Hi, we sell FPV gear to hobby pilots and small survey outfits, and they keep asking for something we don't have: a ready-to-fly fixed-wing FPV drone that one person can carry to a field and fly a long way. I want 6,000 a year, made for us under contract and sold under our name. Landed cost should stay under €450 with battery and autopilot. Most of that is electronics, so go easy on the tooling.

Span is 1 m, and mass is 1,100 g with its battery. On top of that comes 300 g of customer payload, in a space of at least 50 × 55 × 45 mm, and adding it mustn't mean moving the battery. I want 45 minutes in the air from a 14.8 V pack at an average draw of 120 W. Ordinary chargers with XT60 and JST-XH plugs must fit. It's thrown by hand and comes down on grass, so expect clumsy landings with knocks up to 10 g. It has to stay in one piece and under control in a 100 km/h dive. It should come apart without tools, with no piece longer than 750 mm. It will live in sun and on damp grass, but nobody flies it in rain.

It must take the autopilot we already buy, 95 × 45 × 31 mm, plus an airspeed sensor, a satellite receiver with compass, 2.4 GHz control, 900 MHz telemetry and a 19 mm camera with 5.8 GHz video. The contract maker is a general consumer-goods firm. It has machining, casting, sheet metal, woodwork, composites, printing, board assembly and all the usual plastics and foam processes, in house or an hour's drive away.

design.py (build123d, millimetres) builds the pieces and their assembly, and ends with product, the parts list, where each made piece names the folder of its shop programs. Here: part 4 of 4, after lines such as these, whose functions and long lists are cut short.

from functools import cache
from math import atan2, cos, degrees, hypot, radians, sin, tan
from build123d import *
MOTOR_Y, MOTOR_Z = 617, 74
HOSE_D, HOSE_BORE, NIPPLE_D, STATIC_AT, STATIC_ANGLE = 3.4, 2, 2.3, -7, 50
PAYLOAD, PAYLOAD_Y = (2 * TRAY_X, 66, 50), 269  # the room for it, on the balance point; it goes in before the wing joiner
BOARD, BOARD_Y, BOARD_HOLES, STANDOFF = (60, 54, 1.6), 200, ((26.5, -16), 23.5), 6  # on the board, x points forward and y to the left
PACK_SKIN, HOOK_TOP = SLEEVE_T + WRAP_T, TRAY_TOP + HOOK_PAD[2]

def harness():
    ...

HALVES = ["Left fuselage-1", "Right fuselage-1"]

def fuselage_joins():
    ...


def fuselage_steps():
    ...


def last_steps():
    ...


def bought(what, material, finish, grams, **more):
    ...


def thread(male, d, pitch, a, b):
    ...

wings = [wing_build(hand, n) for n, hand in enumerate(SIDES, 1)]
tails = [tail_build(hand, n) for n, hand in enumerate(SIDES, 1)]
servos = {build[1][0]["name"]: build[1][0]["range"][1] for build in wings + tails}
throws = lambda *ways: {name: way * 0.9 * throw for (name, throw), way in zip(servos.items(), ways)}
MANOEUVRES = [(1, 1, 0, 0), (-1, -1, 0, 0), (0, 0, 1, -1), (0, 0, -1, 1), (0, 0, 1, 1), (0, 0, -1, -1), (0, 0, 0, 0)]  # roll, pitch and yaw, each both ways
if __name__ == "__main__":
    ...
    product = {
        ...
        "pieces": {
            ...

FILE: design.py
            "Autopilot": bought("cube autopilot on carrier board with 1090 MHz traffic receiver, 5 V 3 W", "FR4 in aluminium and ABS", "orange plastic", 73),
            "Telemetry radio": bought("telemetry radio 900 MHz, 5 V 1 W, with aerial", "FR4 in PVC sleeve", "blue plastic", 22),
            "Control receiver": bought("control receiver 2.4 GHz, 5 V 0.3 W", "FR4 in PVC sleeve", "black plastic", 3),
            "GPS receiver": bought("satellite receiver with 25 mm patch aerial and compass, 5 V 0.3 W", "FR4 and ceramic", "#b99a80 plastic", 14),
            "Safety button": bought("safety push button with lamp, 3.3 V", "pa6", "red plastic", 2),
            "Camera": bought("flight camera 19 mm, 5 V 0.6 W", "abs", "black plastic", 6),
            "Video transmitter": bought("video transmitter 5.8 GHz 25 mW, 5 V 1 W, with aerial", "FR4 in aluminium", "aluminium", 7),
            "Airspeed sensor": bought("differential pressure sensor module, 5 V 0.02 W", "FR4", "green plastic", 3.5),
            "Pitot tube": bought("pitot-static tube 4 x 86", "brass", "nickel", 5),
            "Pitot hose": bought("silicone hose 3.4 x 2", "silicone", "#d8d2c6 plastic", 0.8, tube=HOSE_D), "Static hose": bought("silicone hose 3.4 x 2", "silicone", "#d8d2c6 plastic", 0.8, tube=HOSE_D),
            "Hose tie": bought("cable tie 2.5 x 100, nylon", "pa6", "black plastic", 0.1, flexible=True),
            "Red light": bought("position light, red LED module 5 V 0.1 W", "pc", "#d8283c plastic", 0.8), "Green light": bought("position light, green LED module 5 V 0.1 W", "pc", "#14a050 plastic", 0.8),
            "Servo connector": bought("servo connector 3-pin 2.54, plug in socket", "pa6", "black plastic", 0.8),
            "Servo plug": bought("servo plug 3-pin 2.54", "pa6", "black plastic", 0.4), "Signal plug": bought("signal plug JST-GH", "pa6", "white plastic", 0.2),
            "Phase connector": bought("bullet connector 3.5, 50 A, plug in socket, sleeved", "brass in pvc", "black plastic", 1.2),
            "Tail plug": bought("pin header 2.54, three ways, gilt", "pa6 and brass", "black plastic", 0.15), "Tail socket": bought("socket for a pin header 2.54, three ways, gilt", "pa6 and brass", "black plastic", 0.25),
            "Battery socket": bought("XT60 board socket, 60 A", "pa6 and brass", "yellow plastic", 3.5), "Battery plug": bought("XT60 plug, 60 A", "pa6 and brass", "yellow plastic", 3.5),
            "Controller socket": bought("XT60 board socket, female, 60 A", "pa6 and brass", "yellow plastic", 3.5), "Controller plug": bought("XT60 plug, male, 60 A", "pa6 and brass", "yellow plastic", 3.5),
            "Balance plug": bought("balance plug JST-XH, five ways", "pa6", "white plastic", 0.5),
            "Cell": bought("lithium-ion cell 18650, 3.6 V 3500 mAh 10 A, in a nickel-plated can", "steel", "green plastic", 49),
            "Cell ring": bought("insulating ring for the plus end of an 18650, self-adhesive fish paper", "card", "card", 0.04),
            "Pack sleeve": bought("heat-shrink sleeve, 120 flat", "pvc", "blue plastic", 2.7, flexible=True), "Pack wrap": bought("heat-shrink sleeve, 120 flat, 0.1 wall", "pvc", "blue plastic", 2.5, flexible=True),
            "Battery strap": bought("hook-and-loop strap 16 x 300", "fabric", "black fabric", 3.6, flexible=True), "Payload strap": bought("hook-and-loop strap 16 x 250", "fabric", "black fabric", 3, flexible=True),
            "Hook-and-loop pad": bought("hook-and-loop tape 16 x 50, self-adhesive, mated pair", "fabric", "black fabric", 0.5),
            "Hatch magnet": {"bought": "MAGNET 6x2"}, "Root magnet": {"bought": "MAGNET 6x2"},
            "Link screw": {"bought": "ISO7045 M2x10", "finish": "blackened steel"}, "Post screw": {"bought": "ISO7045 M2x8", "finish": "blackened steel"}, "Link nut": {"bought": "ISO10511 M2"},
            "Horn screw": {"bought": "TAPPING 1.7x6"}, "Plate screw": {"bought": "TAPPING 1.7x8"}, "Cross screw": {"bought": "ISO7380 M3x10"}, "Firewall nut": {"bought": "ISO10511 M3"},
            # these three have no lock nut, and go in with medium threadlocker
            "Motor screw": {"bought": "ISO7380 M3x5"}, "Board screw": {"bought": "ISO7045 M2x4"}, "Stopper screw": {"bought": "ISO4026 M3x3"},
            "Board standoff": bought("hexagon standoff M2 x 6, female-female, 4 across flats, brass", "brass", "brass", 0.58,
                                     threads=[thread(False, 2, 0.4, (0, 0, z), (0, 0, STANDOFF / 2)) for z in (0, STANDOFF)]),
            "Propeller": bought("folding propeller 203 x 127, on a 42 yoke with 5 bore", "pa6 and aluminium", "black plastic", 14),
            "Propeller washer": {"bought": "ISO7089 M5", "finish": "blackened steel"}, "Propeller nut": {"bought": "ISO7040 M5", "finish": "blackened steel"},
        },
        "bodies": {"airframe": HALVES, **{name: members for build in wings + tails for name, members in build[0].items()},
                   "propeller": ["Motor bell-1", "Propeller-1", "Propeller washer-1", "Propeller nut-1"]},
        "joins": [*fuselage_joins(), *(join for build in wings + tails for join in build[3])],
        "joints": [*(joint for build in wings + tails for joint in build[1]),
                   {"name": "propeller", "type": "hinge", "on": "airframe", "moves": "propeller", "at": [0, MOTOR_Y, MOTOR_Z], "axis": [0, 1, 0]}],
        "loops": [build[2] for build in wings + tails],
        "drives": [*({"joint": name, "by": [f"Servo case-{n}", f"Servo output-{n}"], "rated": 0.07, "peak": 0.2, "speed": 545} for n, name in enumerate(servos, 1)),
                   {"joint": "propeller", "by": ["Motor stator-1", "Motor bell-1"], "rated": 0.15, "peak": 0.22, "speed": 115000}],
        # The payload lies on its pads between two stops, under its strap and on the balance point, so the battery stays where it is
        "tools": [{"on": "Battery tray-1", "at": [0, PAYLOAD_Y, HOOK_TOP + PAYLOAD[2] / 2], "payload_kg": 0.3}],
        "balances": True,
        # Rails
        #   14.8 V from a 4S2P pack that is good for 20 A, to which the autopilot holds it: XT60, shunts on the power board, XT60, 14 AWG pair, 40 A speed controller, three 16 AWG phase leads with
        #     bullet plugs, motor. As in any flight pack, no cut-out lies in this feed, since it would take the controls with it: on too much current or too few volts
        #     the autopilot and the speed controller throttle the motor alone, and the aircraft glides. The pack is charged outside, by its XT60 and its balance plug.
        #   5 V, 3 A from the speed controller's regulator: its three-core lead, the autopilot's servo rail, four three-core leads, the servos (0.7 A each at stall).
        #   5 V, 2.5 A from the power board's converter, behind its own 2 A fuse: a lead to the autopilot (with voltage and current sense). It shares only its ground with the servos' rail.
        #   5 V, 1 A from the board's second converter, behind a 0.5 A fuse of its own: a pair each to the two lights, the spare wing connectors, the video transmitter and the camera.
        # Inputs of the autopilot, each on a lead of its own: satellite receiver, airspeed sensor, telemetry radio, control receiver, safety button.
        # The safety button holds off the pulses to the speed controller and the servos; pulling the XT60 cuts everything. The servos' potentiometers are their encoders.
        "cables": harness(),
        "order": [*fuselage_steps(), *(step for build in tails + wings for step in build[4]), *last_steps()],
        "show": [{"move": {"propeller": 450 * k, **throws(*ways)}, "seconds": 0.9, "steady": True} for k, ways in enumerate(MANOEUVRES, 1)],
        "spec": {"grams": 1100, "size": [1000, None, None], "volts": 14.8, "watts": 120, "run_hours": 0.75},
    }
